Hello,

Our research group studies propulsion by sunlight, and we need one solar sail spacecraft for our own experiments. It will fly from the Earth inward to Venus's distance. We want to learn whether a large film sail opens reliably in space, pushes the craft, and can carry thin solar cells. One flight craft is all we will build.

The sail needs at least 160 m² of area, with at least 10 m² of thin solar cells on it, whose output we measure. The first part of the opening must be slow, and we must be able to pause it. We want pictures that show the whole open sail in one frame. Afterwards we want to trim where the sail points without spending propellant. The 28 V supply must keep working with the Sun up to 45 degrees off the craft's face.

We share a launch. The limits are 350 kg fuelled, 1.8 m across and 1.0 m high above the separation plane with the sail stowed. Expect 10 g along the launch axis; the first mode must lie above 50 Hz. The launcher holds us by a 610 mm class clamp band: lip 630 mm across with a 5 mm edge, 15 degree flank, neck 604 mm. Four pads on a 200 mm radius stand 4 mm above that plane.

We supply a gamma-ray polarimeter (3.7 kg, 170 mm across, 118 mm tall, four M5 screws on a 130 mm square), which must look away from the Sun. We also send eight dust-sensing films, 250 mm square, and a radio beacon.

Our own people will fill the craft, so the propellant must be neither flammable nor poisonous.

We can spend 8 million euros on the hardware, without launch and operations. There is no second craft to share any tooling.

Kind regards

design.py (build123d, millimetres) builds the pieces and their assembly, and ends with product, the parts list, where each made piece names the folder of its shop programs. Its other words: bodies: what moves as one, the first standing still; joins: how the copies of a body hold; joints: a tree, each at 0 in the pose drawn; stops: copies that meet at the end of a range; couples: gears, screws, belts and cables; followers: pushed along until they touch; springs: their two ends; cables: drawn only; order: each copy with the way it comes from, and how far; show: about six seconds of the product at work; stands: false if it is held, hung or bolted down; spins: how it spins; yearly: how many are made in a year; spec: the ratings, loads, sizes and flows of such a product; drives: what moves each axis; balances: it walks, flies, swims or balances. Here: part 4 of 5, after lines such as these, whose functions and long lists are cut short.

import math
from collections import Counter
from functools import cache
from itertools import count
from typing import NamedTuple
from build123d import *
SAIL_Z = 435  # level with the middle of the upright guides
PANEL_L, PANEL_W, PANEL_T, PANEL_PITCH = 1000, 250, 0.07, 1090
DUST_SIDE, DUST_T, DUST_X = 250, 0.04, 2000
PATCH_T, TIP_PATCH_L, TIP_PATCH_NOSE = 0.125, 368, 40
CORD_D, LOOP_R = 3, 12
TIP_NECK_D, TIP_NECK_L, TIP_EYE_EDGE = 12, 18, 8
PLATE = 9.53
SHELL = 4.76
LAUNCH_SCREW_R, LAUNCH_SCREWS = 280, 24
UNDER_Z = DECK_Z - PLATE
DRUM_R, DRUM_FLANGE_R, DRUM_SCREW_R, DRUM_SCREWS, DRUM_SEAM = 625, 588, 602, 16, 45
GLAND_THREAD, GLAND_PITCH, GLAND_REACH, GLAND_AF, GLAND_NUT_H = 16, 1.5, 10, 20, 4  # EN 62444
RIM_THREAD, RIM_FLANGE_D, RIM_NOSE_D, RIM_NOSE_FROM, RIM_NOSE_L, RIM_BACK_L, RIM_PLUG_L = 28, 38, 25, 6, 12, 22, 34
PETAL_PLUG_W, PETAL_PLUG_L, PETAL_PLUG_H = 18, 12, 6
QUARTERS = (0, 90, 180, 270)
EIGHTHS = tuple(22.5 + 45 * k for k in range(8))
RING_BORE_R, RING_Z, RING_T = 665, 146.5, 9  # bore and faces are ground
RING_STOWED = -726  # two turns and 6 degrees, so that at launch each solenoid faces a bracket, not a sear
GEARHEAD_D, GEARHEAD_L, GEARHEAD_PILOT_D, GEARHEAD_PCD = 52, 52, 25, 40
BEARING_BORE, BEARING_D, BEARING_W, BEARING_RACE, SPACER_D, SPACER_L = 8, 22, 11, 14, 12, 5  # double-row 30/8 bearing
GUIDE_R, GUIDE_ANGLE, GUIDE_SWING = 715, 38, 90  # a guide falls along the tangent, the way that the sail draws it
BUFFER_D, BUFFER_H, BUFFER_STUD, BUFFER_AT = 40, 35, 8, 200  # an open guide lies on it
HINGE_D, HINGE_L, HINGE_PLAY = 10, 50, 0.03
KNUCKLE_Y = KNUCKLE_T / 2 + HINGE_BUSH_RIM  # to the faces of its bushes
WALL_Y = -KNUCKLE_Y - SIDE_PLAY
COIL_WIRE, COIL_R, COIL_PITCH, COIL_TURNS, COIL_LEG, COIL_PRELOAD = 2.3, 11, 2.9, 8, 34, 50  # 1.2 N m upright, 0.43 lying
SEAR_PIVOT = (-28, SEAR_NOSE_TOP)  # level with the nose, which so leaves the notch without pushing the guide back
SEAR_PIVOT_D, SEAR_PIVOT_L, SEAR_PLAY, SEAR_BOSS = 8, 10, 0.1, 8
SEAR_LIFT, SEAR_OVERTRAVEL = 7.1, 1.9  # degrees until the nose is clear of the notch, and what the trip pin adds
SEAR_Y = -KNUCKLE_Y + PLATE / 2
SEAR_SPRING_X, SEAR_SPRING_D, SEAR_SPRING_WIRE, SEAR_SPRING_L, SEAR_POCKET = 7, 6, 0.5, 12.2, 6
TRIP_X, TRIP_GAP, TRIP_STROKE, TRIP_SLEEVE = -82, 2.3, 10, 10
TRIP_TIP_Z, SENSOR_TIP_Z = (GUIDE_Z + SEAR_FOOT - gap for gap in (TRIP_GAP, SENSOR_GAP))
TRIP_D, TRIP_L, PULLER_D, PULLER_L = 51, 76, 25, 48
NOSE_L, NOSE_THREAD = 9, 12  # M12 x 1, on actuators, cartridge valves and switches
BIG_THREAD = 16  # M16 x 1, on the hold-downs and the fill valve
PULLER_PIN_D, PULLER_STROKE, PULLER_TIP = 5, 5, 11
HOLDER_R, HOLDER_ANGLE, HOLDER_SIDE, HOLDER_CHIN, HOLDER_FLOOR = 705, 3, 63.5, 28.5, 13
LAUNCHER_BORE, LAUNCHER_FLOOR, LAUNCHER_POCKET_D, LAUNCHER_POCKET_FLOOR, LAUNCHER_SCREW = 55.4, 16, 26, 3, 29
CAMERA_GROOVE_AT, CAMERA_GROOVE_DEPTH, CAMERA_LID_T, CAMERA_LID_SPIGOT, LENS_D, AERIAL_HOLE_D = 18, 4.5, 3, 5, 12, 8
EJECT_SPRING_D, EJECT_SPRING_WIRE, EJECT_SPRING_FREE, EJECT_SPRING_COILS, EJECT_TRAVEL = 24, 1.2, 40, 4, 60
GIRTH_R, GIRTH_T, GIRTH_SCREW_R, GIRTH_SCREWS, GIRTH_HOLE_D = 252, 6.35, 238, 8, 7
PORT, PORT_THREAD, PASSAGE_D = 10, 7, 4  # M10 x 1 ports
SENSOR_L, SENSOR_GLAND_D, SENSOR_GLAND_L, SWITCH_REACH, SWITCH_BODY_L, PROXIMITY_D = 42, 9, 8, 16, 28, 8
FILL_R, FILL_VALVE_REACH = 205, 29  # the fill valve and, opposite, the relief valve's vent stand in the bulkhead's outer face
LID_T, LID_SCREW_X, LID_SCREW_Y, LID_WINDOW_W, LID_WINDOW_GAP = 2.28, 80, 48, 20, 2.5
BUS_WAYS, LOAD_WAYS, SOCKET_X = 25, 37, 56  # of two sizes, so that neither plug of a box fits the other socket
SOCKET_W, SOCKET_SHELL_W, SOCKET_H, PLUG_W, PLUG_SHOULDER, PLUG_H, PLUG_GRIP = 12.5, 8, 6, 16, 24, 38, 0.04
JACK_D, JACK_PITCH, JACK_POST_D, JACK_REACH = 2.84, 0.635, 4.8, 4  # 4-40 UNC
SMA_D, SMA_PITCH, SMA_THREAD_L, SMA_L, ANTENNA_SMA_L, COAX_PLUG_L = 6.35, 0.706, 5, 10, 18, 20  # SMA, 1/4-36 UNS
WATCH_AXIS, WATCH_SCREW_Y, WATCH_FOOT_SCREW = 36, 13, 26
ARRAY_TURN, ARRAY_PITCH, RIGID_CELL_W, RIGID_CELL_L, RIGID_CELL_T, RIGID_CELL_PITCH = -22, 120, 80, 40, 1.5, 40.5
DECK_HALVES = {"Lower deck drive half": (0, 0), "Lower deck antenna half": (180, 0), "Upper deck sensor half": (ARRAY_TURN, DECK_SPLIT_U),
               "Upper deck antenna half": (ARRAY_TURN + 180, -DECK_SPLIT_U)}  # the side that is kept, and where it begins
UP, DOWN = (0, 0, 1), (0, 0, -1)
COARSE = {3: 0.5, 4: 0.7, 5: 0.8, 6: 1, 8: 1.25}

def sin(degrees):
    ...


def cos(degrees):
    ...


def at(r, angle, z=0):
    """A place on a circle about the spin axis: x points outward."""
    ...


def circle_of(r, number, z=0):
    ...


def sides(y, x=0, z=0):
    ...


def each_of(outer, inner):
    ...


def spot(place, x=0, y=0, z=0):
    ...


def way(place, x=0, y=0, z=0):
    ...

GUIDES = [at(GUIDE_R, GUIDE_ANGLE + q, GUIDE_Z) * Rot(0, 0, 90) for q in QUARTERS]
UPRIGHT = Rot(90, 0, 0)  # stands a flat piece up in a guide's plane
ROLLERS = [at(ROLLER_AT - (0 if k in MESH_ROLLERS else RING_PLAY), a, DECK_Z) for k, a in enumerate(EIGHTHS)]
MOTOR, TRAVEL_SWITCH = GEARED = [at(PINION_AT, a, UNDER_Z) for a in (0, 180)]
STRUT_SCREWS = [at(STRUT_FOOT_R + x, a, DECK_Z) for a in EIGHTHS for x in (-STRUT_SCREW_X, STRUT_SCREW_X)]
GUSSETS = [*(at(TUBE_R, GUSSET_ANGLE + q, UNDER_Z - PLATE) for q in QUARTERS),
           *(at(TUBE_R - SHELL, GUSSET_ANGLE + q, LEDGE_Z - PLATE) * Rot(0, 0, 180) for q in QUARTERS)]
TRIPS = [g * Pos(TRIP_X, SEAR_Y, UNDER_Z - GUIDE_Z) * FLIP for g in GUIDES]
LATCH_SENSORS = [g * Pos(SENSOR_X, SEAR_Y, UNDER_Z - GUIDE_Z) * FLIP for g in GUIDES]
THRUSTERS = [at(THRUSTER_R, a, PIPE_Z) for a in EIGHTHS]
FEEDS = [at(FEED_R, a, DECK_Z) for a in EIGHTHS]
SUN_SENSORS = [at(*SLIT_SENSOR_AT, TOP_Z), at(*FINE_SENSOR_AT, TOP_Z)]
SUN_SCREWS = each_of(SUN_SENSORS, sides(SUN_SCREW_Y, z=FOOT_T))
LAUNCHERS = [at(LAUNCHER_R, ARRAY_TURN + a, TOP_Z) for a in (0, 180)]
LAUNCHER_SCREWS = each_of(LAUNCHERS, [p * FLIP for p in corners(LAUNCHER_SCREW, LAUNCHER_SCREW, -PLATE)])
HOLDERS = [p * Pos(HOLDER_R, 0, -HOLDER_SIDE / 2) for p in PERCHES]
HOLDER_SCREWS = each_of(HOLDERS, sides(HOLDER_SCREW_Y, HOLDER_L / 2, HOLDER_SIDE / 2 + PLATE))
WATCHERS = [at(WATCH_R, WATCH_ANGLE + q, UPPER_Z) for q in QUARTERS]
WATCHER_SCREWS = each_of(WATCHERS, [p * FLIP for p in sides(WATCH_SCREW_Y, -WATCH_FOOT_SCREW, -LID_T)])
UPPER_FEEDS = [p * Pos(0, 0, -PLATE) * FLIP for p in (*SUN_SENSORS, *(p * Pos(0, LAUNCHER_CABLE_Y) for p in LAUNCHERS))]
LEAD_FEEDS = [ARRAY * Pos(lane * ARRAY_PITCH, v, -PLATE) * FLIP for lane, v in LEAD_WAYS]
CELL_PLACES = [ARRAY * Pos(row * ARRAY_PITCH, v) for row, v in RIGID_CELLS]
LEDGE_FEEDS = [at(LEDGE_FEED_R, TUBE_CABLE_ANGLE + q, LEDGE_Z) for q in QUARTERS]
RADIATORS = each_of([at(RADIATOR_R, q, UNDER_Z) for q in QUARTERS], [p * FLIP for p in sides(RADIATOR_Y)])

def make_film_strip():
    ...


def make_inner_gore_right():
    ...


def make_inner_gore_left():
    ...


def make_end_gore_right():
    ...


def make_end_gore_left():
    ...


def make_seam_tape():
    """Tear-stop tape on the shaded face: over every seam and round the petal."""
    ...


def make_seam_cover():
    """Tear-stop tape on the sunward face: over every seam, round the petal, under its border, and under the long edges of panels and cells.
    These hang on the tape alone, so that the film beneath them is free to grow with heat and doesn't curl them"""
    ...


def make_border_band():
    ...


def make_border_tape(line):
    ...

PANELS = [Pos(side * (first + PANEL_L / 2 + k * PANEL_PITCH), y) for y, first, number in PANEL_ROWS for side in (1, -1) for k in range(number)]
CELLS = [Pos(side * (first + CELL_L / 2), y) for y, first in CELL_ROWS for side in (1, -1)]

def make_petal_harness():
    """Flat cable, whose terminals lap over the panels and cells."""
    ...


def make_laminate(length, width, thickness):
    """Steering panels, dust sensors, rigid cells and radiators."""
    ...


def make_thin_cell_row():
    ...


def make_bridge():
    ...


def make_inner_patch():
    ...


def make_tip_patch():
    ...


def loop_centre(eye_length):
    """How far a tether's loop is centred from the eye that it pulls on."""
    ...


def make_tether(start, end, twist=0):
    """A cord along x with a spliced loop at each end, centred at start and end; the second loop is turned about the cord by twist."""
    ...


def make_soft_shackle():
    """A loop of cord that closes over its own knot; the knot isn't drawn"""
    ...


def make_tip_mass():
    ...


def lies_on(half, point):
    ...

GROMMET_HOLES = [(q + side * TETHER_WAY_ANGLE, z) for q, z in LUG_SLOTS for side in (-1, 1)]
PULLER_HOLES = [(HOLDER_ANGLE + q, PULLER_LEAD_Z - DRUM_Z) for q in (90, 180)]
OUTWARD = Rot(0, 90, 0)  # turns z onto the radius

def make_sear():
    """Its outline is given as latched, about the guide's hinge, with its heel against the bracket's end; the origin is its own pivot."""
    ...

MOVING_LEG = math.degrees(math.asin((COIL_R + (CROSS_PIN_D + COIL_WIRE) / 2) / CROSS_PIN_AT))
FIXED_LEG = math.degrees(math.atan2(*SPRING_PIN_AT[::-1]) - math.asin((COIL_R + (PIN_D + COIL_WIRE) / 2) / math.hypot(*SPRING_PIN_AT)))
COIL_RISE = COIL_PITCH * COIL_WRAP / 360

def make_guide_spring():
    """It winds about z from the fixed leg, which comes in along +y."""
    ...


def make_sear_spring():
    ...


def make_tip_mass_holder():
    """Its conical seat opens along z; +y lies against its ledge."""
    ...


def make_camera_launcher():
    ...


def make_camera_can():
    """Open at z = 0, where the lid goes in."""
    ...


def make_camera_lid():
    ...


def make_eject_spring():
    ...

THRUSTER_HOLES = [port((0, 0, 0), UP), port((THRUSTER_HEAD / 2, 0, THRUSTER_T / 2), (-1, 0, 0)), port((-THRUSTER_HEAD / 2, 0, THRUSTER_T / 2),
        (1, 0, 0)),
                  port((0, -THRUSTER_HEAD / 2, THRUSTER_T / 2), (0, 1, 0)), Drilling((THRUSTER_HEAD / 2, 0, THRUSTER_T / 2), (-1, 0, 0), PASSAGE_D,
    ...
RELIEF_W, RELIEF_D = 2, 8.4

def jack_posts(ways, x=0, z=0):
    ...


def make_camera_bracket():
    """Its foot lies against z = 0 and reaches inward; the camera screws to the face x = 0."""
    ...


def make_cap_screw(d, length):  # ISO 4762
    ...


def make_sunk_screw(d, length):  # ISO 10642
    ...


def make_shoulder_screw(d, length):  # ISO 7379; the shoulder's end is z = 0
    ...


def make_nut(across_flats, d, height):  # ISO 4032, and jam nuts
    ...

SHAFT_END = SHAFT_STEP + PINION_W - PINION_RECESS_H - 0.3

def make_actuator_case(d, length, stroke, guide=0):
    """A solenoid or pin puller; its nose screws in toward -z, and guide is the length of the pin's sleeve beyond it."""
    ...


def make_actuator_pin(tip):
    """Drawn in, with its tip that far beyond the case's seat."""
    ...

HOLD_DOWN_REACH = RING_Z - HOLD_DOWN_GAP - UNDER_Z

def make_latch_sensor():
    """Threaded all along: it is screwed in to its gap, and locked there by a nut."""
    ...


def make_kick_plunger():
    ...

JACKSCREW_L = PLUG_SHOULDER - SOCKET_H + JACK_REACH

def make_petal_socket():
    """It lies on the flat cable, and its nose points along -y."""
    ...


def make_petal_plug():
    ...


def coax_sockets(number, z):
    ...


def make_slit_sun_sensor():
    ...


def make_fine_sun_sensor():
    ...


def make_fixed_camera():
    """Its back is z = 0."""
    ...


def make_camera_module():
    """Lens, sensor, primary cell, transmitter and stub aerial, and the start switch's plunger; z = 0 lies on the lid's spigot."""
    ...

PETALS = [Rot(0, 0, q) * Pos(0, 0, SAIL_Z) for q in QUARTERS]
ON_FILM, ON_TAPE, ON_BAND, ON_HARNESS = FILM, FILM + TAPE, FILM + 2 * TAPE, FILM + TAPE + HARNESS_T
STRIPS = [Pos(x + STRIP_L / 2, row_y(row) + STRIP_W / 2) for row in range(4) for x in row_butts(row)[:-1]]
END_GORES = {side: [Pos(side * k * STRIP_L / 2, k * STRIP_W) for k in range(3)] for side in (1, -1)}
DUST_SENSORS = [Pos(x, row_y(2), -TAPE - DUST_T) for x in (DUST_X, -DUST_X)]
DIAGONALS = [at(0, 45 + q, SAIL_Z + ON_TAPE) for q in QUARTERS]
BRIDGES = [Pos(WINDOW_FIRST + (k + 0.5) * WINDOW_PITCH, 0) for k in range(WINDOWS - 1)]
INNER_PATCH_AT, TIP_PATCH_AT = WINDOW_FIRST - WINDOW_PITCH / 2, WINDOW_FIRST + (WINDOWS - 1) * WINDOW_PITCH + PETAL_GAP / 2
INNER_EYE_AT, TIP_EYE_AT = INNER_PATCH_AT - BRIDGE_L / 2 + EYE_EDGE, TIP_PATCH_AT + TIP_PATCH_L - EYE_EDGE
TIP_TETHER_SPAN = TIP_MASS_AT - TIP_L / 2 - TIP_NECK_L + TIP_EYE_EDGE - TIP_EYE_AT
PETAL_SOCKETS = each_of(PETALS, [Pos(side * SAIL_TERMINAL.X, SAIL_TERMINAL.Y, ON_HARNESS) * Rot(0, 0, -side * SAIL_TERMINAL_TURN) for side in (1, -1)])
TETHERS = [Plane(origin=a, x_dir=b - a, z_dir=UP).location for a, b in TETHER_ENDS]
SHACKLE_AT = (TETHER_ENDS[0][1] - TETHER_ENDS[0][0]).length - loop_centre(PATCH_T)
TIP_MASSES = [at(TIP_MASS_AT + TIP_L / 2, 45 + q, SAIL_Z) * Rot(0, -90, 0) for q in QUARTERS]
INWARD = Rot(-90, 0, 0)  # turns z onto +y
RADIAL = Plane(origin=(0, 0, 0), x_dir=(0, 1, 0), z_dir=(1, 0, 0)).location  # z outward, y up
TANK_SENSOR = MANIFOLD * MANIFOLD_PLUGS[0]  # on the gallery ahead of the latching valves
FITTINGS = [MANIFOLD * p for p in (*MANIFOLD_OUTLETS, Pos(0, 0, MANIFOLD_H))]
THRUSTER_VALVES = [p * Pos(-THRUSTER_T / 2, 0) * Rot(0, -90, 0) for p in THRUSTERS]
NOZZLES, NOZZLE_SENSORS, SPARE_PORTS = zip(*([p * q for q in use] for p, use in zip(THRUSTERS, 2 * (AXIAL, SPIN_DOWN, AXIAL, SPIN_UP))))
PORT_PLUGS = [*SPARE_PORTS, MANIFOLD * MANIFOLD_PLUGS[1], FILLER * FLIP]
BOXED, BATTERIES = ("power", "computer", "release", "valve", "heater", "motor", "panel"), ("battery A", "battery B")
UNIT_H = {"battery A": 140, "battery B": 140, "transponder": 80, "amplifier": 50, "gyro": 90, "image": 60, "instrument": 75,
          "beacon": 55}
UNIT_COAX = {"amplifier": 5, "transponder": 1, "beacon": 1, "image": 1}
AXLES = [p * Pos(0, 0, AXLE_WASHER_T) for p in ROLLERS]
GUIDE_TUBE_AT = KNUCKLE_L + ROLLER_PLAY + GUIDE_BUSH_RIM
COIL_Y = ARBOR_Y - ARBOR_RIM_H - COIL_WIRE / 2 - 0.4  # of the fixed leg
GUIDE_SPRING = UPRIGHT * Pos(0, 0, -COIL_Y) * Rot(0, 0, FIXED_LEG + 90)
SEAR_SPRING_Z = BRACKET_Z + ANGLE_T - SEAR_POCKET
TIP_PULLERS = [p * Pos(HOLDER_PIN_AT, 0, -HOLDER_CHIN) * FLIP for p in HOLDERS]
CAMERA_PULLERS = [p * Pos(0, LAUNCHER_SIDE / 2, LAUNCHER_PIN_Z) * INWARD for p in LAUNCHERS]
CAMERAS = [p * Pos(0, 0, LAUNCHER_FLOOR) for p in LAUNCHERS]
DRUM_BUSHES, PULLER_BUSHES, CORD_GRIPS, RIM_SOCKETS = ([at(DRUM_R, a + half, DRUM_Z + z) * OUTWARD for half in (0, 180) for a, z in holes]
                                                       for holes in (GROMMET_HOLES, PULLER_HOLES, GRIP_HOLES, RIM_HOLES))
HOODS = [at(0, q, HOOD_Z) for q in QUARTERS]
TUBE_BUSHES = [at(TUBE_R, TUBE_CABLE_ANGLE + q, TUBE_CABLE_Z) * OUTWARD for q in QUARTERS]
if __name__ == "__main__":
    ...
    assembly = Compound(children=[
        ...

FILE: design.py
        *[g * GUIDE_SPRING * make_guide_spring() for g in GUIDES],  # Guide spring
        *[g * Pos(0, WALL_Y) * INWARD * make_shoulder_screw(HINGE_D, HINGE_L) for g in GUIDES],  # Hinge screw
        *[g * UPRIGHT * Pos(*SEAR_PIVOT, KNUCKLE_Y - PLATE) * Rot(0, 0, -SEAR_LIFT) * make_sear() for g in GUIDES],  # Sear
        *[g * Pos(SEAR_PIVOT[0], WALL_Y, SEAR_PIVOT[1]) * INWARD * make_shoulder_screw(SEAR_PIVOT_D, SEAR_PIVOT_L) for g in GUIDES],  # Sear screw
        *[g * Pos(SEAR_SPRING_X, SEAR_Y, SEAR_SPRING_Z) * make_sear_spring() for g in GUIDES],  # Sear spring
        *[p * make_actuator_case(TRIP_D, TRIP_L, TRIP_STROKE, TRIP_SLEEVE) for p in TRIPS],  # Trip solenoid
        *[p * make_actuator_pin(TRIP_TIP_Z - UNDER_Z) for p in TRIPS],  # Trip pin
        *[p * make_latch_sensor() for p in LATCH_SENSORS],  # Proximity switch
        *[p * make_nut(13, PROXIMITY_D, 4) for p in LATCH_SENSORS],  # Proximity switch nut

        *[p * RADIAL * make_tip_mass_holder() for p in HOLDERS],  # Tip mass holder
        *[p * make_sunk_screw(5, 20) for p in HOLDER_SCREWS],  # Holder screw
        *[p * Rot(0, -90, 0) * make_kick_plunger() for p in HOLDERS],  # Kick-off plunger
        *[p * make_actuator_case(PULLER_D, PULLER_L, PULLER_STROKE) for p in TIP_PULLERS + CAMERA_PULLERS],  # Pin puller
        *[p * make_actuator_pin(PULLER_TIP) for p in (*TIP_PULLERS, *(p * Pos(0, 0, -PULLER_STROKE) for p in CAMERA_PULLERS))],  # Puller pin
        *[p * make_camera_launcher() for p in LAUNCHERS],  # Camera launcher
        *[p * make_cap_screw(5, 20) for p in LAUNCHER_SCREWS],  # Launcher screw
        *[p * Pos(0, 0, LAUNCHER_POCKET_FLOOR) * make_eject_spring() for p in LAUNCHERS],  # Eject spring
        *[p * make_camera_lid() for p in CAMERAS],  # Camera lid
        *[p * Pos(0, 0, CAMERA_LID_T) * make_camera_can() for p in CAMERAS],  # Camera can
        *[p * Pos(0, 0, CAMERA_LID_T + CAMERA_LID_SPIGOT) * make_camera_module() for p in CAMERAS],  # Camera module
        *[p * make_camera_bracket() for p in WATCHERS],  # Camera bracket
        *[p * Pos(0, 0, -WATCH_AXIS) * OUTWARD * make_fixed_camera() for p in WATCHERS],  # Fixed camera
        *[p * Rot(0, -90, 0) * make_cap_screw(4, 10) for p in each_of(WATCHERS, sides(WATCH_SCREW_Y, -LID_T, -WATCH_AXIS))],  # Camera screw
        *[p * make_cap_screw(4, 10) for p in WATCHER_SCREWS],  # Camera bracket screw
        SUN_SENSORS[0] * make_slit_sun_sensor(),  # Slit sun sensor-1
        SUN_SENSORS[1] * make_fine_sun_sensor(),  # Fine sun sensor-1
        *[p * make_cap_screw(4, 12) for p in SUN_SCREWS],  # Sun sensor screw
        *[p * make_laminate(RIGID_CELL_W, RIGID_CELL_L, RIGID_CELL_T) for p in CELL_PLACES],  # Solar cell

        *[p * make_seam_tape() for p in PETALS],  # Seam tape
        *[p * make_film_strip() for p in each_of(PETALS, STRIPS)],  # Film strip
        *[p * make_inner_gore_right() for p in PETALS],  # Inner gore right
        *[p * make_inner_gore_left() for p in PETALS],  # Inner gore left
        *[p * make_end_gore_right() for p in each_of(PETALS, END_GORES[1])],  # End gore right
        *[p * make_end_gore_left() for p in each_of(PETALS, END_GORES[-1])],  # End gore left
        *[p * Pos(0, 0, ON_FILM) * make_seam_cover() for p in PETALS],  # Seam cover
        *[p * Pos(0, 0, ON_TAPE) * make_border_band() for p in PETALS],  # Border band
        *[p * Pos(0, 0, ON_BAND) * make_border_tape(0) for p in PETALS],  # Outer border tape
        *[p * Pos(0, 0, ON_BAND) * make_border_tape(1) for p in PETALS],  # Middle border tape
        *[p * Pos(0, 0, ON_BAND) * make_border_tape(2) for p in PETALS],  # Inner border tape
        *[p * Pos(0, 0, ON_TAPE) * make_petal_harness() for p in PETALS],  # Petal harness
        *[p * make_petal_socket() for p in PETAL_SOCKETS],  # Petal socket
        *[p * Pos(0, -PETAL_PLUG_L) * make_petal_plug() for p in PETAL_SOCKETS],  # Petal plug
        *[p * Pos(0, 0, ON_TAPE) * make_laminate(PANEL_L, PANEL_W, PANEL_T) for p in each_of(PETALS, PANELS)],  # Steering panel
        *[p * Pos(0, 0, ON_TAPE) * make_thin_cell_row() for p in each_of(PETALS, CELLS)],  # Thin solar cell row
        *[p * make_laminate(DUST_SIDE, DUST_SIDE, DUST_T) for p in each_of(PETALS, DUST_SENSORS)],  # Dust sensor
        *[p * make_bridge() for p in each_of(DIAGONALS, BRIDGES)],  # Bridge
        *[p * Pos(INNER_PATCH_AT, 0) * make_inner_patch() for p in DIAGONALS],  # Inner patch
        *[p * Pos(TIP_PATCH_AT, 0) * make_tip_patch() for p in DIAGONALS],  # Tip patch
        *[p * make_tether(loop_centre(SHELL), SHACKLE_AT - 2 * LOOP_R + CORD_D, 90) for p in TETHERS],  # Tether
        *[p * Pos(SHACKLE_AT, 0) * make_soft_shackle() for p in TETHERS],  # Soft shackle
        *[at(TIP_EYE_AT, 45 + q, SAIL_Z) * make_tether(loop_centre(PATCH_T), TIP_TETHER_SPAN - loop_centre(TIP_NECK_D)) for q in QUARTERS],  # Tip tether
        *[p * make_tip_mass() for p in TIP_MASSES],  # Tip mass
    ])


# ================================================================ pieces, as bought or made
AL, AL_SHEET, HARD_AL, BRONZE = "aluminium 6061-T6", "aluminium 5052-H32", "aluminium 7075-T6", "phosphor bronze"
STAINLESS, FREE_STAINLESS = "stainless steel 304", "stainless steel 303"
PIPE_STEEL, SPRING_STEEL = "stainless steel 316", "stainless spring steel 301"
HARD_STAINLESS, DRY_FILM = "stainless steel 420", "dark grey paint"  # the paint is bonded MoS2 dry film
MIRROR, FOIL, GOLD = "#e4e4e2 plastic", "#b8a03c plastic", "#b8a03c paint"
PASSIVATED = "trivalent passivated aluminium"  # MIL-DTL-5541 type II, class 3
FILM_GRADE = "PET"
FOUR, EIGHT = range(4), range(8)


def made(name, material, finish, **more):
    return {name: {"folder": name.lower().replace(" ", "_"), "material": material, "finish": finish, **more}}


def bought(name, what, material, finish, grams, **more):
    return {name: {"bought": what, "material": material, "finish": finish, "grams": grams, **more}}


def standard(what, *names):
    return {name: {"bought": what, "material": "stainless steel", "finish": "stainless"} for name in names}


def male(d, reach, pitch=1, start=0):
    return [{"male": True, "d": d, "pitch": pitch, "from": [0, 0, -start], "to": [0, 0, -reach]}]


def female(places, d, depth, pitch=None):
    return [{"male": False, "d": d, "pitch": pitch or COARSE[d], "from": spot(p), "to": spot(p, z=depth)} for p in places]


def sma_threads(places, length):
    return [{**thread, "male": True} for thread in female(places, SMA_D, length, SMA_PITCH)]


def post_threads(ways, x=0, z=0):
    return female(jack_posts(ways, x, z + 2 * SOCKET_H), JACK_D, -JACK_REACH - 1, JACK_PITCH)


def bay_unit(name, what, grams, bay):
    sockets = coax_sockets(UNIT_COAX.get(bay, 0), UNIT_H[bay] + SMA_L)
    return bought(name, what, "aluminium", "black paint", grams, threads=post_threads(BUS_WAYS, -SOCKET_X, UNIT_H[bay]) + sma_threads(sockets, -SMA_THREAD_L))


def threads_of(holes):
    return [{"male": False, "d": h.tap, "pitch": h.pitch, "from": list(h.at), "to": [a + b * h.tap_depth for a, b in zip(h.at, h.along)]}
            for h in holes if h.tap]


GEARMOTOR = "vacuum stepper gear motor NEMA 17, 28 V 0.4 A, planetary gearbox 100:1, 5 N m, with encoder and power-off brake 0.1 N m"
GEARED_SWITCH = "geared limit switch 50:1 with two end switches and potentiometer 5 V, keyed shaft 10, vacuum grease"  # 243 degrees of track
TRIP_SOLENOID = "tubular push solenoid 51 x 76, 28 V 34 W intermittent, 45 N, stroke 10, spring return, M12 x 1 nose"
ANTENNA_THREAD = sma_threads([Pos(0, 0, -ANTENNA_SMA_L)], SMA_THREAD_L)
PIN_PULLER = "shape-memory linear actuator (pin puller) 28 V 14 W, 40 N, stroke 5, reset by hand, M12 x 1 nose"
HEATER_GUARDS = "with thermistor, thermostat and thermal fuse"
ROLLER_BEARING = "double-row ball bearing 30/8, 8 x 22 x 11, 440C, vacuum grease"
BLANKETS = ("Upper blanket antenna half", "Upper blanket sensor half", "Lower blanket drive half", "Lower blanket antenna half", "Rim blanket",
            "Drum skirt blanket", "Drum hood blanket", "Bulkhead blanket")
PIECES = {
    **made("Launch ring", AL, PASSIVATED), **made("Bulkhead", AL, PASSIVATED), **made("Load tube", AL_SHEET, PASSIVATED),
    **made("Deck flange", AL, PASSIVATED), **made("Top flange", AL, PASSIVATED), **made("Gusset", AL_SHEET, PASSIVATED),
    **made("Deck strut", AL, PASSIVATED), **made("Sail shelf", AL_SHEET, PASSIVATED), **made("Holder ledge", AL, PASSIVATED),
    **made("Lower deck drive half", AL, PASSIVATED), **made("Lower deck antenna half", AL, PASSIVATED),
    **made("Upper deck antenna half", AL, "white paint"), **made("Upper deck sensor half", AL, "white paint"),
    **made("Drum flange", AL, PASSIVATED), **made("Drum top flange", AL, PASSIVATED), **made("Drum shell", AL_SHEET, PASSIVATED),
    **made("Tether lug", AL_SHEET, PASSIVATED), **made("Tank ledge", AL, PASSIVATED), **made("Manifold", AL, "aluminium"),
    **{k: v for name in BLANKETS for k, v in made(name, FILM_GRADE, FOIL, flexible=True).items()},
    **{k: v for name in ("Tank girth ring", "Tank upper dome", "Tank lower dome", "Tank outlet", "Relief boss")
       for k, v in made(name, STAINLESS, "stainless").items()},
    **{k: v for name in ("Feed pipe", "Fill pipe", "Vent pipe", "Thruster pipe") for k, v in made(name, PIPE_STEEL, "stainless").items()},
    **made("Thruster block", AL, "nickel", threads=threads_of(THRUSTER_HOLES)), **made("Nozzle", FREE_STAINLESS, "stainless",
            threads=male(PORT, PORT_THREAD, start=RELIEF_W)),
    **made("Nutation damper", STAINLESS, "stainless"), **made("Damper filler", STAINLESS, "stainless"),
    **made("Board box", AL, "black paint"), **made("Box lid", AL, "black paint"), **made("Balance weight", STAINLESS, "stainless"),
    **made("Power board", "FR4", "green plastic"), **made("Computer board", "FR4", "green plastic"), **made("Switch board", "FR4", "green plastic"),
    **made("Bridge board", "FR4", "green plastic"),
    **made("Pinion", BRONZE, "bronze"), **made("Guide ring", STAINLESS, "stainless"), **made("Ring roller", HARD_AL, "aluminium"),
    **made("Guide bracket", AL, "aluminium"), **made("Guide knuckle", AL, "aluminium"), **made("Guide spindle", HARD_AL, "aluminium"),
    **made("Guide roller", AL, "aluminium"), **made("Guide bush", BRONZE, "bronze"), **made("Spring arbor", BRONZE, "bronze"),
    **made("Buffer arm", AL, PASSIVATED),
    **made("Guide spring", SPRING_STEEL, "stainless", flexible=True), **made("Sear", HARD_STAINLESS, DRY_FILM), **made("Sear spring", STAINLESS,
            "stainless"),
    **made("Tip mass holder", AL, PASSIVATED), **made("Camera launcher", AL, GOLD), **made("Eject spring", STAINLESS, "stainless"),
    **made("Camera lid", AL, GOLD), **made("Camera can", AL, GOLD), **made("Camera bracket", AL_SHEET, "aluminium"),
    **{k: v for name in ("Film strip", "Inner gore right", "Inner gore left", "End gore right", "End gore left", "Bridge", "Inner patch",
                         "Tip patch") for k, v in made(name, FILM_GRADE, MIRROR, flexible=True).items()},
    **made("Tip mass", FREE_STAINLESS, "stainless"),

    # Every screw is set with thread lock, and the nozzles with thread sealant
    **standard("ISO4762 M8x40", "Roller axle"), **standard("ISO4032 M8", "Axle nut"), **standard("ISO7089 M8", "Axle washer"),
    **standard("ISO4762 M6x25", "Strut screw", "Launch ring screw"), **standard("ISO4762 M6x18", "Deck screw", "Tank screw"),
    **standard("ISO4762 M5x25", "Manifold screw"), **standard("ISO4762 M5x20", "Thruster screw", "Bracket screw", "Launcher screw"),
    **standard("ISO4762 M5x16", "Drum screw", "Buffer arm screw"), **standard("ISO7380 M5x30", "Upper deck screw"),
    **standard("ISO4762 M5x14", "Bay screw"), **standard("ISO4762 M5x12", "Payload screw", "Clip screw"),
    **standard("ISO4762 M4x12", "Antenna screw", "Sun sensor screw"), **standard("ISO4762 M4x10", "Camera screw", "Camera bracket screw"),
    **standard("ISO4762 M3x6", "Board screw"), **standard("ISO4762 M3x8", "Lid screw"),
    **standard("ISO10642 M5x20", "Holder screw"), **standard("ISO10642 M4x16", "Motor screw"),
    **standard("ISO7380 M4x8", "Pinion screw with thread lock"), **standard("ISO7380 M6x12", "Spindle screw"),
    **bought("Pinion washer", "large washer ISO7093 M4, 12 x 1, A2", "stainless steel", "stainless", 0.8),
    **bought("Spindle washer", "large washer ISO7093 M6, 18 x 1.6, A2", "stainless steel", "stainless", 2.8),
    **bought("Roller spacer", "spacer sleeve 12 x 8.2 x 5, A2", "stainless steel", "stainless", 2.4),
    **{k: v for name in ("Strut shim", "Launch ring shim")
       for k, v in bought(name, "laminated peel shim 16 x 6.4 x 1", "stainless steel", "stainless", 1.3).items()},
    **bought("Deck shim", "laminated peel shim 16 x 5.5 x 1", "stainless steel", "stainless", 1.4),
    **bought("Hinge screw", "shoulder screw 10 x 50, M8, ISO 7379, 12.9", "alloy steel 12.9", "steel", 45, threads=male(8, 13, 1.25, 2.8)),
    **bought("Hinge bush", "flanged plain bush 10 x 12 x 9, ISO 3547, PTFE on a bronze back", "bronze", "bronze", 3.5),
    **bought("Sear screw", "shoulder screw 8 x 10, M6, ISO 7379, 12.9", "alloy steel 12.9", "steel", 11, threads=male(6, 11, start=2.6)),
    **bought("Circlip", "bore circlip DIN 472 22 x 1, groove 23 x 1.1", "stainless spring steel", "stainless", 1, flexible=True),
    **bought("Guide buffer", "silicone buffer 40 x 35 with one M8 stud, cut to 8", "silicone", "black rubber", 70,
             threads=male(8, BUFFER_STUD, 1.25)),
    **bought("Tank isolator", "insulating washer 16 x 6.6 x 3, glass epoxy G10", "FR4", "green plastic", 0.9),
    **bought("Insulating washer", "insulating washer 12 x 5.5 x 3, glass epoxy G10", "FR4", "green plastic", 0.5),
    **bought("Deck isolator", "insulating spacer 16 x 5.5 x 6, glass epoxy G10", "FR4", "green plastic", 2),
    **bought("Slide washer", "insulating washer 15 x 5.5 x 2, glass epoxy G10 with a PTFE face", "FR4", "white plastic", 0.6),
    **bought("Radiator", "self-adhesive radiator sheet 200 x 150, FEP on silver, absorptance 0.08, emittance 0.8", "FEP", MIRROR, 12, flexible=True),
    **bought("Sail cushion", "open-cell polyimide foam strip 57 x 110, 32 kg/m3, faced with aluminised polyimide film", "foam", FOIL, 430),
    **bought("Lead grommet", "flanged insulating grommet 10 x 6 x 9.5, PEEK", "PEEK", "#d8cdb4 plastic", 0.9),
    **bought("Pipe grommet", "two-lipped silicone grommet 11 x 6.35, 6.4 mm panel", "silicone", "black rubber", 1),
    **bought("Spring pin", "hardened dowel pin 6 m6 x 65, stainless, ISO 8734", "hardened stainless steel", "stainless", 14),
    **bought("Upright stop", "hardened dowel pin 6 m6 x 30, stainless, ISO 8734", "hardened stainless steel", "stainless", 6.6),
    **bought("Cross pin", "hardened dowel pin 3 m6 x 28, stainless, ISO 8734", "hardened stainless steel", "stainless", 1.5),
    **bought("Bearing outer ring", ROLLER_BEARING, "hardened stainless steel", "stainless", 13), **bought("Bearing inner ring", ROLLER_BEARING,
            "hardened stainless steel", "stainless", 7),
    **bought("Deck grommet", "two-lipped silicone grommet 22 x 18, 10 mm panel", "silicone", "black rubber", 2.5),
    **bought("Wall grommet", "two-lipped silicone grommet 22 x 18, 5 mm panel", "silicone", "black rubber", 1.7),
    **bought("Cord grip", "cable gland M16 x 1.5, EN 62444, clamps 4.5 to 10 mm, with strain relief", "nickel-plated brass", "nickel", 24,
             threads=male(GLAND_THREAD, GLAND_REACH, GLAND_PITCH)),
    **bought("Cord grip nut", "lock nut M16 x 1.5 for a cable gland", "nickel-plated brass", "nickel", 5,
             threads=female([Location()], GLAND_THREAD, GLAND_NUT_H, GLAND_PITCH)),
    **bought("Damper clip", "one-hole saddle clip for 12.7 tube, 12 wide, stainless steel, M5", "stainless steel", "stainless", 7),
    **bought("Tube fitting", "compression fitting, 6.35 tube to M10 x 1 with face seal, 316", "stainless steel", "stainless", 24,
             threads=male(PORT, PORT_THREAD)),
    **bought("Port plug", "screw plug DIN908 M10x1, stainless, bonded seal", "stainless steel", "stainless", 7.3, threads=male(PORT, 8)),
    **bought("Filter", "in-line filter 10 um, M10 x 1 with face seal to 6.35 tube", "stainless steel", "stainless", 90,
             threads=male(PORT, PORT_THREAD)),
    **bought("Fill valve", "bulkhead fill and drain valve with cap, M16 x 1, for 6.35 tube", "stainless steel", "stainless", 75,
             threads=male(BIG_THREAD, FILL_VALVE_REACH - 16)),
    **bought("Relief valve", "in-line relief valve 17 bar behind a burst disc, M10 x 1 with face seal to 6.35 tube", "stainless steel", "stainless", 80,
             threads=male(PORT, PORT_THREAD)),
    **bought("Vent port", "bulkhead vent with two opposed outlets, M16 x 1, for 6.35 tube", "stainless steel", "stainless", 70,
             threads=male(BIG_THREAD, FILL_VALVE_REACH - 16)),
    **bought("Latching valve", "latching cartridge valve 28 V 12 W with back-pressure relief, 25 bar, M12 x 1 with face seal", "stainless steel",
             "stainless", 210, threads=male(NOSE_THREAD, NOSE_L)),
    **bought("Nose seal", "O-ring 5.5 x 1.5, EPDM, ISO 3601", "rubber EPDM", "black rubber", 0.05),
    **bought("Thruster valve", "solenoid valve 28 V 8 W, normally closed, 25 bar, with 6 W heater and thermostat, 6.35 tube to M10 x 1 with face seal",
             "stainless steel", "stainless", 155, threads=male(PORT, PORT_THREAD)),
    **bought("Pressure sensor", "pressure sensor 25 bar, 5 V, M10 x 1 with face seal", "stainless steel", "stainless", 45,
             threads=male(PORT, PORT_THREAD)),
    **bought("Porous fill", "porous stainless steel sheets 1 mm, 95% open, 300 um pores, stacked", "porous stainless steel", "grey paint", 10600),
    **bought("Tank heater", f"polyimide foil heater 28 V 20 W {HEATER_GUARDS}", "polyimide", "#b5651d plastic", 110),
    **bought("Manifold heater", f"polyimide foil heater 28 V 15 W {HEATER_GUARDS}", "polyimide", "#b5651d plastic", 6),
    **bought("Pipe heater", f"foil heater sleeve 28 V 2 W in aluminised blanket, {HEATER_GUARDS}", "polyimide", "#b8a03c plastic", 14),
    **bought("Feed pipe heater", f"foil heater tape 28 V 1 W in aluminised blanket, {HEATER_GUARDS}", "polyimide", "#b8a03c plastic", 3, flexible=True),
    **bought("Feed pipe liner", "polyimide insulating tape 12 mm, 70 um, two half-lapped layers", "polyimide", "#b5651d plastic", 0.7, flexible=True),
    **bought("Separation switch", "plunger limit switch 28 V, M12 x 1", "stainless steel", "stainless", 35, threads=male(NOSE_THREAD, SWITCH_REACH)),
    **bought("Arming plug", "arming socket with shorting plug 28 V 15 A, M12 x 1", "aluminium", "red paint", 50, threads=male(NOSE_THREAD, NOSE_L)),
    **bought("Battery plug", "isolating socket with shorting plug 28 V 15 A, M12 x 1", "aluminium", "green paint", 50, threads=male(NOSE_THREAD, NOSE_L)),
    **bought("Umbilical socket", "circular socket with cap, 8-way, 5 A, M12 x 1", "aluminium", "aluminium", 45, threads=male(NOSE_THREAD, NOSE_L)),
    **bought("Board socket", "D-sub socket, 25-way, straight, 5 A, with 4-40 jack posts", "tinned steel", "zinc steel", 14, threads=post_threads(BUS_WAYS)),
    **bought("Load socket", "D-sub socket, 37-way, straight, 5 A, with 4-40 jack posts", "tinned steel", "zinc steel", 18, threads=post_threads(LOAD_WAYS)),
    **bought("Harness plug", "D-sub plug, 25-way, with hood, 5 A", "aluminium", "zinc steel", 40),
    **bought("Load plug", "D-sub plug, 37-way, with hood, 5 A", "aluminium", "zinc steel", 52),
    **bought("Jackscrew", "jackscrew 4-40 UNC x 22 for a D-sub hood", "stainless steel", "stainless", 3.5,
             threads=male(JACK_D, JACKSCREW_L, JACK_PITCH, JACKSCREW_L - 2 * JACK_REACH)),
    **bought("Coax plug", "SMA plug, straight, 18 GHz, for 4 mm coax", "stainless steel", "stainless", 5,
             threads=female([Location()], SMA_D, -SMA_THREAD_L, SMA_PITCH)),
    **bought("Rim socket", "circular jam-nut socket, keyed, 37-way, 5 A, M28 x 1", "aluminium", "aluminium", 35,
             threads=[*male(RIM_THREAD, -RIM_NOSE_FROM, start=1), *male(RIM_NOSE_D, -RIM_NOSE_FROM - RIM_NOSE_L, start=-RIM_NOSE_FROM)]),
    **bought("Rim socket nut", "jam nut M28 x 1", "aluminium", "aluminium", 7, threads=female([Location()], RIM_THREAD, 5, 1)),
    **bought("Rim plug", "circular plug with threaded coupling, keyed, 37-way, 5 A", "aluminium", "aluminium", 40,
             threads=female([Location()], RIM_NOSE_D, RIM_NOSE_L - 1, 1)),
    **bought("Petal socket", "latching micro socket for flat cable, 15-way, 3 A", "tinned copper", "zinc steel", 3),
    **bought("Petal plug", "latching micro plug, 15-way, 3 A", "aluminium", "zinc steel", 3),
    **bay_unit("Battery", "lithium-ion battery 28 V 20 Ah with protection, balancing, thermistor, and 20 W heater with thermostat", 5250, "battery A"),
    **bay_unit("Transponder", "X-band transponder 28 V 18 W", 2600, "transponder"),
    **bay_unit("Radio amplifier", "X-band amplifier with diplexer and antenna switch 28 V 25 W", 1700, "amplifier"),
    **bay_unit("Interferometry beacon", "X-band tone transmitter 28 V 8 W", 1500, "beacon"),
    **bay_unit("Rate gyro unit", "three-axis rate gyro 28 V 6 W", 1900, "gyro"),
    **bay_unit("Image processor", "camera controller and receiver 28 V 6 W", 1400, "image"),
    **bay_unit("Instrument electronics", "dust counter and cell curve tracer 28 V 5 W", 2000, "instrument"),
    **bought("Gamma-ray polarimeter", "gamma-ray burst polarimeter 28 V 5 W", "aluminium", GOLD, 3700),
    **bought("Medium-gain antenna", "X-band medium-gain antenna, SMA", "aluminium", "white paint", 700, threads=ANTENNA_THREAD),
    **bought("Low-gain antenna", "X-band low-gain antenna, SMA", "aluminium", GOLD, 220, threads=ANTENNA_THREAD),
    **bought("Camera aerial", "ceramic patch antenna 2.4 GHz, M12 x 1, SMA", "aluminium", "white paint", 20,
             threads=male(NOSE_THREAD, NOSE_L) + ANTENNA_THREAD),
    **bought("Slit sun sensor", "slit sun sensor 5 V, for 125 C", "aluminium", GOLD, 220),
    **bought("Fine sun sensor", "two-axis fine sun sensor 5 V, for 125 C", "aluminium", "aluminium", 180),
    **bought("Fixed camera", "wide-angle camera 5 V 1 W", "aluminium", "black paint", 110, threads=female(sides(WATCH_SCREW_Y), 4, 10)),
    **bought("Camera module", "radio camera module 2.4 GHz with its own primary cell and a plunger start switch", "FR4", "black plastic", 130),
    **bought("Ring motor", GEARMOTOR, "stainless steel", "stainless", 1250, threads=female(circle_of(GEARHEAD_PCD / 2, 4), 4, -10)),
    **bought("Ring motor shaft", GEARMOTOR, "hardened stainless steel", "stainless", 50, threads=female([Pos(0, 0, SHAFT_END)], 4, -10)),
    **bought("Travel switch", GEARED_SWITCH, "aluminium", "aluminium", 300, threads=female(circle_of(GEARHEAD_PCD / 2, 4), 4, -10)),
    **bought("Travel switch shaft", GEARED_SWITCH, "hardened stainless steel", "stainless", 50, threads=female([Pos(0, 0, SHAFT_END)], 4, -10)),
    **bought("Hold-down", "shape-memory bolt breaker for M5, 5 kN, 28 V 45 W, with bolt catcher, M16 x 1 nose", "stainless steel", "stainless", 150,
             threads=male(BIG_THREAD, HOLD_DOWN_REACH)),
    **bought("Hold-down bolt", "notched titanium bolt M5, its end as parted", "titanium", "stainless", 0.7, threads=male(5, -RING_T, COARSE[5], -0.5)),
    **bought("Trip solenoid", TRIP_SOLENOID, "stainless steel", "stainless", 950, threads=male(NOSE_THREAD, NOSE_L)),
    **bought("Trip pin", TRIP_SOLENOID, "hardened stainless steel", "stainless", 25),
    **bought("Pin puller", PIN_PULLER, "stainless steel", "stainless", 125, threads=male(NOSE_THREAD, NOSE_L)), **bought("Puller pin", PIN_PULLER,
            "hardened stainless steel", "stainless", 23),
    **bought("Proximity switch", "inductive proximity switch M8 x 1, 4 mm, 28 V", "stainless steel", "stainless", 18,
             threads=male(PROXIMITY_D, SENSOR_TIP_Z - UNDER_Z, start=8 - SWITCH_BODY_L)),
    **bought("Proximity switch nut", "thin nut M8 x 1, ISO 8675, A2", "stainless steel", "stainless", 3, threads=female([Location()], PROXIMITY_D, 4, 1)),
    **bought("Kick-off plunger", "spring plunger M6 x 20 with pin, stainless, locking patch, 6 to 19 N", "stainless steel", "stainless", 3,
             threads=male(6, HOLDER_FLOOR - 0.5, start=HOLDER_FLOOR - 20.5)),
    **bought("Solar cell", "triple-junction solar cell 40 x 80, 2.35 V 0.53 A, with cover glass, bypass diode and weld tabs", "glass", "#1b2a6b paint", 6),
    # Tapes and flat cable are laid from the roll, and a petal's whole run is one piece
    **bought("Seam tape", "aluminised polyimide tape 63.5 mm, 30 um", "polyimide", MIRROR, 190, flexible=True),
    **bought("Seam cover", "aluminised polyimide tape 63.5 mm, 30 um", "polyimide", MIRROR, 475, flexible=True),
    **bought("Border band", "conductive black polyimide tape 230 mm, 30 um", "polyimide", "#23200f plastic", 130, flexible=True),
    **{k: v for line in ("Outer", "Middle", "Inner") for k, v in bought(f"{line} border tape", "polyimide tear-stop tape 55 mm, 30 um", "polyimide",
            "#cdbb4a plastic", 32, flexible=True).items()},
    **bought("Petal harness", "flat cable, copper on polyimide, 50 um, laid and spliced", "copper", "#8a6a3a plastic", 420, flexible=True),
    **bought("Steering panel", "liquid crystal reflector film 1000 x 250 x 0.07, 28 V", "polyimide", "#e09a38 plastic", 40, flexible=True),
    **bought("Thin solar cell row", "amorphous silicon solar film 2900 x 240, 25 um", "polyimide", "#54413d plastic", 120, flexible=True),
    **bought("Dust sensor", "PVDF piezo film 250 x 250", "PVDF", "#b9bcc0 plastic", 6, flexible=True),
    **bought("Tether", "braided aramid cord 3 mm with spliced loops", "aramid cord", "#8d8a7c fabric", 14, flexible=True),
    **bought("Soft shackle", "soft shackle of braided aramid cord 3 mm", "aramid cord", "#8d8a7c fabric", 1, flexible=True),
    **bought("Tip tether", "braided aramid cord 3 mm with spliced loops", "aramid cord", "#8d8a7c fabric", 3, flexible=True),
}


# ================================================================ bodies, joins and joints
def copy(name, k=0):
    return f"{name}-{k + 1}"


def run(name, number, first=0):
    return [copy(name, k) for k in range(first, first + number)]


def share(name, number, k):
    """The copies that station k has, where each station has that number."""
    return run(name, number, k * number)


def films(k):
    return [*share("Film strip", len(STRIPS), k), copy("Inner gore right", k), copy("Inner gore left", k), *share("End gore right", 3, k),
            *share("End gore left", 3, k)]


def laminates(k):
    return share("Steering panel", len(PANELS), k) + share("Thin solar cell row", len(CELLS), k)


BORDER_TAPES = ("Outer border tape", "Middle border tape", "Inner border tape")
BOARD_COPIES = ["Power board-1", "Computer board-1", *run("Switch board", 3), *run("Bridge board", 2)]
UNIT_COPIES = [*run("Battery", 2), "Transponder-1", "Radio amplifier-1", "Rate gyro unit-1", "Image processor-1", "Instrument electronics-1",
               "Interferometry beacon-1"]
LUG_SHELL = (1, 0, 0, 1)  # the shell that carries each lug and each holder's ledge
PINION_SET = ("Pinion", "Pinion washer", "Pinion screw with thread lock")


def half_under(place, deck):
    return next(copy(name) for name, half in DECK_HALVES.items() if name.startswith(deck) and lies_on(half, spot(place)))


def upper_half(place):
    return half_under(place, "Upper")

BODIES = {
    "hub": [],  # with the sail, tethers and tip masses, which only the spin holds out
    "guide ring": ["Guide ring-1", *run("Bracket screw", 8), *run("Buffer arm screw", 8),
                   *(c for name in ("Guide bracket", "Buffer arm", "Guide buffer", "Spring pin", "Upright stop", "Hold-down bolt", "Hinge screw",
                                    "Spring arbor", "Sear screw", "Sear spring", "Guide spring") for c in run(name, 4))],
    "pinion": ["Ring motor shaft-1", *(copy(name, 0) for name in PINION_SET)],
    "travel pinion": ["Travel switch shaft-1", *(copy(name, 1) for name in PINION_SET)],
    **{f"ring roller {k + 1}": [copy(name, k) for name in ("Ring roller", "Bearing outer ring", "Circlip")] for k in EIGHT},
    **{f"guide {k + 1}": [copy(name, k) for name in ("Guide knuckle", "Guide spindle", "Cross pin", "Spindle washer", "Spindle screw")]
       + share("Hinge bush", 2, k) for k in FOUR},
    **{f"guide roller {k + 1}": [copy("Guide roller", k), *share("Guide bush", 2, k)] for k in FOUR},
    **{f"sear {k + 1}": [copy("Sear", k)] for k in FOUR},
    **{f"trip {k + 1}": [copy("Trip pin", k)] for k in FOUR},
    **{f"tip mass pin {k + 1}": [copy("Puller pin", k)] for k in FOUR},
    **{f"camera pin {k + 1}": [copy("Puller pin", 4 + k)] for k in (0, 1)},
    **{f"camera {k + 1}": [copy(name, k) for name in ("Camera can", "Camera lid", "Camera module")] for k in (0, 1)},
}

JOINS = [
    *([name, "Load tube-1", "weld"] for name in ("Bulkhead-1", "Deck flange-1", "Tank ledge-1", "Top flange-1")),  # TIG fillets
    *([name, "Load tube-1", "weld"] for name in run("Gusset", 8) + run("Deck strut", 8)),
    *([copy("Gusset", k), "Deck flange-1" if k < 4 else "Tank ledge-1", "weld"] for k in EIGHT),
    *([copy("Sail shelf", k), copy("Drum shell", k % 2), "weld"] for k in FOUR),  # on the side away from the sail
    *([shell, flange, "weld"] for shell in run("Drum shell", 2) for flange in ("Drum flange-1", "Drum top flange-1")),
    [*run("Drum shell", 2), "weld"],
    *([copy(name, k), copy("Drum shell", LUG_SHELL[k]), "weld"] for k in FOUR for name in ("Tether lug", "Holder ledge")),
    *([copy("Sail cushion", k), copy("Drum shell", k % 2), "glue"] for k in FOUR),
    # Blankets are tacked on with patches of transfer tape
    *([copy(name), copy(name.replace("blanket", "deck")), "glue"] for name in BLANKETS[:4]), ["Bulkhead blanket-1", "Bulkhead-1", "glue"],
    *([copy("Drum skirt blanket", k), copy("Drum shell", k), "glue"] for k in (0, 1)),
    *([copy("Drum hood blanket", k), copy("Drum shell", k // 2), "glue"] for k in range(len(HOODS))),
    *([blanket, copy(deck), "glue"] for blanket in run("Rim blanket", 2) for deck in DECK_HALVES if deck.startswith("Lower")),
    *([copy("Radiator", k), half_under(p, "Lower"), "glue"] for k, p in enumerate(RADIATORS)),
    ["Tank upper dome-1", "Tank girth ring-1", "weld"], ["Tank lower dome-1", "Tank girth ring-1", "weld"],
    ["Tank outlet-1", "Tank lower dome-1", "weld"], ["Relief boss-1", "Tank upper dome-1", "weld"],
    ["Tank heater-1", "Tank lower dome-1", "glue"], ["Damper filler-1", "Nutation damper-1", "weld"],
    ["Manifold heater-1", "Manifold-1", "glue"], ["Feed pipe liner-1", "Feed pipe-1", "glue"], ["Feed pipe heater-1", "Feed pipe liner-1", "glue"],
    *([copy("Pipe heater", k), copy("Thruster pipe", k), "glue"] for k in EIGHT),
    ["Feed pipe-1", "Tube fitting-9", "crimp"], ["Feed pipe-1", "Filter-1", "crimp"],  # swaged ferrules
    ["Fill pipe-1", "Tube fitting-10", "crimp"], ["Fill pipe-1", "Fill valve-1", "crimp"],
    ["Vent pipe-1", "Relief valve-1", "crimp"], ["Vent pipe-1", "Vent port-1", "crimp"],
    *([copy("Thruster pipe", k), copy(end, k), "crimp"] for k in EIGHT for end in ("Tube fitting", "Thruster valve")),
    *([clip, "Nutation damper-1", "clamp"] for clip in run("Damper clip", 4)),
    # A grommet is folded into its hole, and its lips close behind both faces.
    *([copy("Deck grommet", k), seat, "snap"] for k, seat in enumerate([*(half_under(p, "Lower") for p in FEEDS), *map(upper_half, UPPER_FEEDS),
            *["Tank ledge-1"] * len(LEDGE_FEEDS)])),
    *([copy("Lead grommet", k), upper_half(p), "glue"] for k, p in enumerate(LEAD_FEEDS)), ["Pipe grommet-1", "Tank girth ring-1", "snap"],
    *([copy("Wall grommet", k), seat, "snap"] for k, seat in enumerate([*(shell for holes in (GROMMET_HOLES, PULLER_HOLES) for shell in run("Drum shell", 2)
            for _ in holes), *["Load tube-1"] * len(TUBE_BUSHES)])),
    *([copy(name, k), board, "solder"] for k, board in enumerate(BOARD_COPIES) for name in ("Board socket", "Load socket")),
    # Plugged in; jackscrews or latches lock them
    *([copy("Harness plug", k), socket, "press"] for k, socket in enumerate(run("Board socket", len(BOXED)) + UNIT_COPIES)),
    *([copy("Load plug", k), copy("Load socket", k), "press"] for k in range(len(BOXED))),
    *([copy("Petal plug", k), copy("Petal socket", k), "press"] for k in EIGHT),
    *([copy("Petal socket", k), copy("Petal harness", k // 2), "solder"] for k in EIGHT),
    *([copy(name, k), copy("Ring roller", k), how] for k in EIGHT for name, how in (("Bearing outer ring", "press"), ("Circlip", "snap"))),
    *([copy(pin, k), copy(seat, k), "press"] for k in FOUR for pin, seat in (("Spring pin", "Guide bracket"), ("Upright stop", "Guide bracket"),
            ("Cross pin", "Guide knuckle"))),  # with retaining compound
    *([copy("Hinge bush", k), copy("Guide knuckle", k // 2), "press"] for k in EIGHT),
    *([copy("Guide bush", k), copy("Guide roller", k // 2), "glue"] for k in EIGHT),
    *([copy(name, k), copy("Camera lid", k), "glue"] for k in (0, 1) for name in ("Camera can", "Camera module")),
    *([copy("Eject spring", k), copy("Camera launcher", k), "glue"] for k in (0, 1)),  # its last coil, so that it stays behind
    *([copy("Solar cell", k), upper_half(p), "glue"] for k, p in enumerate(CELL_PLACES)),  # on soft silicone
    # Every film is bonded between the two tapes, which meet round its edges, so that no adhesive lies open to the next fold.
    *([film, copy(tape, k), "glue"] for k in FOUR for film in films(k) for tape in ("Seam tape", "Seam cover")),
    *([name, copy("Seam tape", k), "glue"] for k in FOUR for name in (copy("Seam cover", k), *share("Dust sensor", 2, k))),
    *([copy(tape, k), copy("Border band", k), "glue"] for k in FOUR for tape in ("Seam cover", *BORDER_TAPES)),
    *([name, copy("Seam cover", k), "glue"] for k in FOUR for name in (copy("Petal harness", k), *laminates(k))),  # soft transfer adhesive
    *([name, copy("Petal harness", k), "glue"] for k in FOUR for name in laminates(k)),  # conductive adhesive under the terminals
    *([link, copy("Seam cover", petal), "glue"] for k in FOUR for link in (*share("Bridge", len(BRIDGES), k), copy("Inner patch", k),
            copy("Tip patch", k)) for petal in (k, (k - 1) % 4)),
    # The loops are spliced through their eyes, not knotted
    *([copy("Tether", k), end, "tie"] for k in EIGHT for end in (copy("Tether lug", (k + 1) // 2 % 4), copy("Soft shackle", k))),
    *([copy("Soft shackle", k), copy("Inner patch", k // 2), "tie"] for k in EIGHT),
    *([copy("Tip tether", k), copy(end, k), "tie"] for k in FOUR for end in ("Tip patch", "Tip mass")),
]


def joint(name, kind, on, place, axis, **more):
    return {"name": name, "type": kind, "on": on, "moves": name, "at": spot(place), "axis": way(place, *axis), **more}


JOINTS = [
    joint("guide ring", "hinge", "hub", Pos(0, 0, RING_Z), UP, range=[RING_STOWED, 0]),
    joint("pinion", "hinge", "hub", MOTOR, UP), joint("travel pinion", "hinge", "hub", TRAVEL_SWITCH, UP),
    *(joint(f"ring roller {k + 1}", "hinge", "hub", p * Pos(0, 0, SPACER_L), UP) for k, p in enumerate(AXLES)),
    *(joint(f"guide {k + 1}", "hinge", "guide ring", g, (0, -1, 0), range=[0, GUIDE_SWING], after={f"trip {k + 1}": TRIP_STROKE}) for k,
      g in enumerate(GUIDES)),
    *(joint(f"guide roller {k + 1}", "hinge", f"guide {k + 1}", g * Pos(GUIDE_TUBE_AT, 0), (1, 0, 0)) for k, g in enumerate(GUIDES)),
    *(joint(f"sear {k + 1}", "hinge", "guide ring", g * Pos(SEAR_PIVOT[0], SEAR_Y, SEAR_PIVOT[1]), (0, -1, 0), range=[-SEAR_OVERTRAVEL, SEAR_LIFT])
      for k, g in enumerate(GUIDES)),
    *(joint(f"trip {k + 1}", "slide", "hub", p, DOWN, range=[0, TRIP_STROKE]) for k, p in enumerate(TRIPS)),
    *(joint(f"tip mass pin {k + 1}", "slide", "hub", p, DOWN, range=[0, PULLER_STROKE]) for k, p in enumerate(TIP_PULLERS)),
    *(joint(f"camera pin {k + 1}", "slide", "hub", p, UP, range=[0, PULLER_STROKE]) for k, p in enumerate(CAMERA_PULLERS)),
    *(joint(f"camera {k + 1}", "slide", "hub", p, UP, range=[0, EJECT_TRAVEL], after={f"camera pin {k + 1}": PULLER_STROKE}, comes_out=True) for k,
      p in enumerate(CAMERAS)),
]


def leg_tip(g, direction, side, y):
    """Where a leg of a guide's spring ends."""
    return spot(g, COIL_LEG * cos(direction) - side * COIL_R * sin(direction), y, COIL_LEG * sin(direction) + side * COIL_R * cos(direction))


SPRINGS = [
    *({"copy": copy("Guide spring", k), "from": ["guide ring", leg_tip(g, FIXED_LEG, 1, COIL_Y)], "to": [f"guide {k + 1}",
            leg_tip(g, MOVING_LEG, -1, COIL_Y - COIL_RISE)]} for k, g in enumerate(GUIDES)),
    *({"copy": copy("Sear spring", k), "from": ["guide ring", spot(g, SEAR_SPRING_X, SEAR_Y, SEAR_SPRING_Z)], "to": [f"sear {k + 1}",
            spot(g, SEAR_SPRING_X, SEAR_Y, SEAR_SPRING_Z + SEAR_SPRING_L)]} for k, g in enumerate(GUIDES)),
    *({"copy": copy("Eject spring", k), "from": ["hub", spot(p, z=LAUNCHER_POCKET_FLOOR)], "to": [f"camera {k + 1}", spot(p, z=LAUNCHER_FLOOR)]}
      for k, p in enumerate(LAUNCHERS)),
]


# ================================================================ order of assembly
def put(names, direction=UP, travel=60):
    return {"put": [names] if isinstance(names, str) else list(names), "from": list(direction), "travel": travel}


def screw_in(name, places, first=0, travel=40):
    return [put(copy(name, first + k), way(p, z=1), travel) for k, p in enumerate(places)]


def group(name, steps, direction=UP, travel=60):
    return [{"group": name, "steps": steps}, put("@" + name, direction, travel)]


def in_place(name, how):
    return {"put": [name], "in_place": how}


def guide_steps(k):
    g = GUIDES[k]
    inward, along = way(g, y=1), way(g, x=1)
    roller = [put(copy("Guide roller", k)), put(copy("Guide bush", 2 * k), way(g, x=-1)), put(copy("Guide bush", 2 * k + 1), along)]
    arm = [put(copy("Guide knuckle", k)), put(copy("Hinge bush", 2 * k), way(g, y=-1)), put(copy("Hinge bush", 2 * k + 1), inward),
           put(copy("Guide spindle", k), along), put(copy("Cross pin", k), inward), *group(f"roller {k + 1}", roller, along, 380),
           put(copy("Spindle washer", k), along), put(copy("Spindle screw", k), along)]
    latch = [put(copy("Guide bracket", k)), put(copy("Sear spring", k), UP, 100), put(copy("Spring pin", k), way(g, y=-1), 80),
             put(copy("Upright stop", k), way(g, y=-1)), put(copy("Sear", k), inward, 80), put(copy("Sear screw", k), inward, 80)]
    return [put(copy("Buffer arm", k)), put(share("Buffer arm screw", 2, k)), put(copy("Guide buffer", k)), *group(f"latch {k + 1}", latch),
            put(share("Bracket screw", 2, k), UP, 100), *group(f"arm {k + 1}", arm, inward, 80),
            *(put(copy(name, k), inward, 80) for name in ("Guide spring", "Spring arbor", "Hinge screw"))]


def holder_steps(k):
    holder = [put(copy("Tip mass holder", k)), put(copy("Kick-off plunger", k), way(HOLDERS[k], x=-1)), put([copy("Pin puller", k), copy("Puller pin", k)])]
    return [*group(f"holder {k + 1}", holder), put(share("Holder screw", 2, k), DOWN)]


def onto_drum(name, places):
    """Half and quarter rings slide on from the side."""
    return [put(copy(name, k), way(p * at(0, DRUM_SEAM), y=1), 700) for k, p in enumerate(places)]


def roller_steps(k):
    inward = way(ROLLERS[k], x=-1)
    wheel = [put(copy("Ring roller", k)), put([copy("Bearing outer ring", k), copy("Bearing inner ring", k)], DOWN), put(copy("Circlip", k), DOWN),
             put(copy("Roller spacer", k), DOWN), put(copy("Axle washer", k), DOWN)]
    return [*group(f"wheel {k + 1}", wheel, inward, 30), put(copy("Roller axle", k)), put(copy("Axle washer", 8 + k), DOWN, 25),
            put(copy("Axle nut", k), DOWN, 25)]


def thruster_steps(k):
    outward = way(THRUSTERS[k], x=1)
    units = (("Thruster valve", THRUSTER_VALVES), ("Nozzle", NOZZLES), ("Pressure sensor", NOZZLE_SENSORS), ("Port plug", SPARE_PORTS))
    block = [put(copy("Thruster block", k)), *(put(copy(name, k), way(places[k], z=1)) for name, places in units),
             put(share("Insulating washer", 2, 2 + k))]
    return [*group(f"pipe {k + 1}", [put(copy("Thruster pipe", k)), put(copy("Pipe heater", k), outward, 600)], outward, 760),
            *group(f"thruster {k + 1}", block, outward, 160)]


def box_steps(k):
    board = [put(BOARD_COPIES[k]), put([copy("Board socket", k), copy("Load socket", k)])]
    return group(f"box {k + 1}", [put(copy("Board box", k)), *group(f"board {k + 1}", board), put(share("Board screw", 4, k)),
                                  put(copy("Box lid", k)), put(share("Lid screw", 4, k))], UP, 700)


def upper_deck_steps(half):
    on_it = lambda places: [(k, p) for k, p in enumerate(places) if upper_half(p) == half]
    steps = [put(half), put(half.replace("deck", "blanket"), DOWN),
             put([copy("Deck grommet", 8 + k) for k, _ in on_it(UPPER_FEEDS)], DOWN), put([copy("Lead grommet", k) for k, _ in on_it(LEAD_FEEDS)]),
             put([copy("Solar cell", k) for k, _ in on_it(CELL_PLACES)])]
    for k, p in on_it(WATCHERS):
        camera = [put(copy("Fixed camera", k)), put(copy("Camera bracket", k), way(p, x=-1)), put(share("Camera screw", 2, k), way(p, x=-1))]
        steps += [*group(f"fixed camera {k + 1}", camera, DOWN, 140), put(share("Camera bracket screw", 2, k), DOWN, 140)]
    for k, _ in on_it(LAUNCHERS):
        steps += [put(copy("Camera launcher", k)), put(share("Launcher screw", 4, k), DOWN, 140)]
    return group(half[:-2].lower(), steps, UP, 140)


def petal_steps(k):
    return [put(copy("Seam tape", k)), put(share("Dust sensor", 2, k), DOWN), put(films(k)), put(copy("Seam cover", k)),
            put(copy("Border band", k)), put([copy(tape, k) for tape in BORDER_TAPES]), put(laminates(k)),
            *group(f"petal harness {k + 1}", [put(copy("Petal harness", k)), put(share("Petal socket", 2, k))])]  # soldered away from the film


ORDER = [
    *group("load tube", [put("Bulkhead-1"), put("Load tube-1"), *(put(copy("Gusset", k), way(p, x=1), 20) for k, p in enumerate(GUSSETS)),
                         put("Deck flange-1", UP, 700), put("Tank ledge-1", UP, 340), put("Top flange-1"),
                         *(put(copy("Deck strut", k), way(at(0, a), x=1)) for k, a in enumerate(EIGHTHS))]),
    put(run("Deck grommet", len(LEDGE_FEEDS), len(FEEDS + UPPER_FEEDS)), UP, 30),
    *screw_in("Wall grommet", TUBE_BUSHES, len(DRUM_BUSHES + PULLER_BUSHES)),
    # The shims are peeled until the clamp face, clocked on a turntable, stands square to the load tube.
    put(run("Launch ring shim", LAUNCH_SCREWS), DOWN), put("Launch ring-1", DOWN), put(run("Launch ring screw", LAUNCH_SCREWS), DOWN),
    put("Bulkhead blanket-1", DOWN), put([*run("Separation switch", 4), "Fill valve-1", "Vent port-1"], DOWN, 80),
    *group("damper", [put("Nutation damper-1"), put("Damper filler-1", DOWN), put(copy("Port plug", len(PORT_PLUGS) - 1), DOWN)], DOWN),
    put(run("Damper clip", 4), DOWN), put(run("Clip screw", 4), DOWN),
    put("Lower deck drive half-1", (1, 0, 0), 600), put("Lower deck antenna half-1", (-1, 0, 0), 600), put(run("Deck screw", 12)),
    *(put(copy("Strut shim", k), way(p, y=1), 30) for k, p in enumerate(STRUT_SCREWS)), put(run("Strut screw", len(STRUT_SCREWS)), DOWN),
    put(run("Radiator", len(RADIATORS)), DOWN), put([copy(name) for name in BLANKETS[2:4]], DOWN), put(run("Rim blanket", 2)),
    put(run("Deck grommet", 8)), put(run("Insulating washer", 4), UP, 760),
    *group("manifold", [put("Manifold-1"), put("Manifold heater-1", DOWN), *screw_in("Tube fitting", FITTINGS), *screw_in("Port plug", PORT_PLUGS[8:-1], 8),
                        *screw_in("Pressure sensor", [TANK_SENSOR], 8),
                        *(step for k in (0, 1) for step in group(f"latching valve {k + 1}", [put(copy("Latching valve", k)),
                                                                                            put(copy("Nose seal", k), DOWN, 10)]))], UP, 760),
    put(run("Manifold screw", 4), DOWN),
    # The thruster pipes are swaged while the tube is still open from above, the tank's three pipes through the hand holes.
    *(step for k in EIGHT for step in thruster_steps(k)), put(run("Thruster screw", 16)), put(run("Tank isolator", GIRTH_SCREWS), UP, 340),
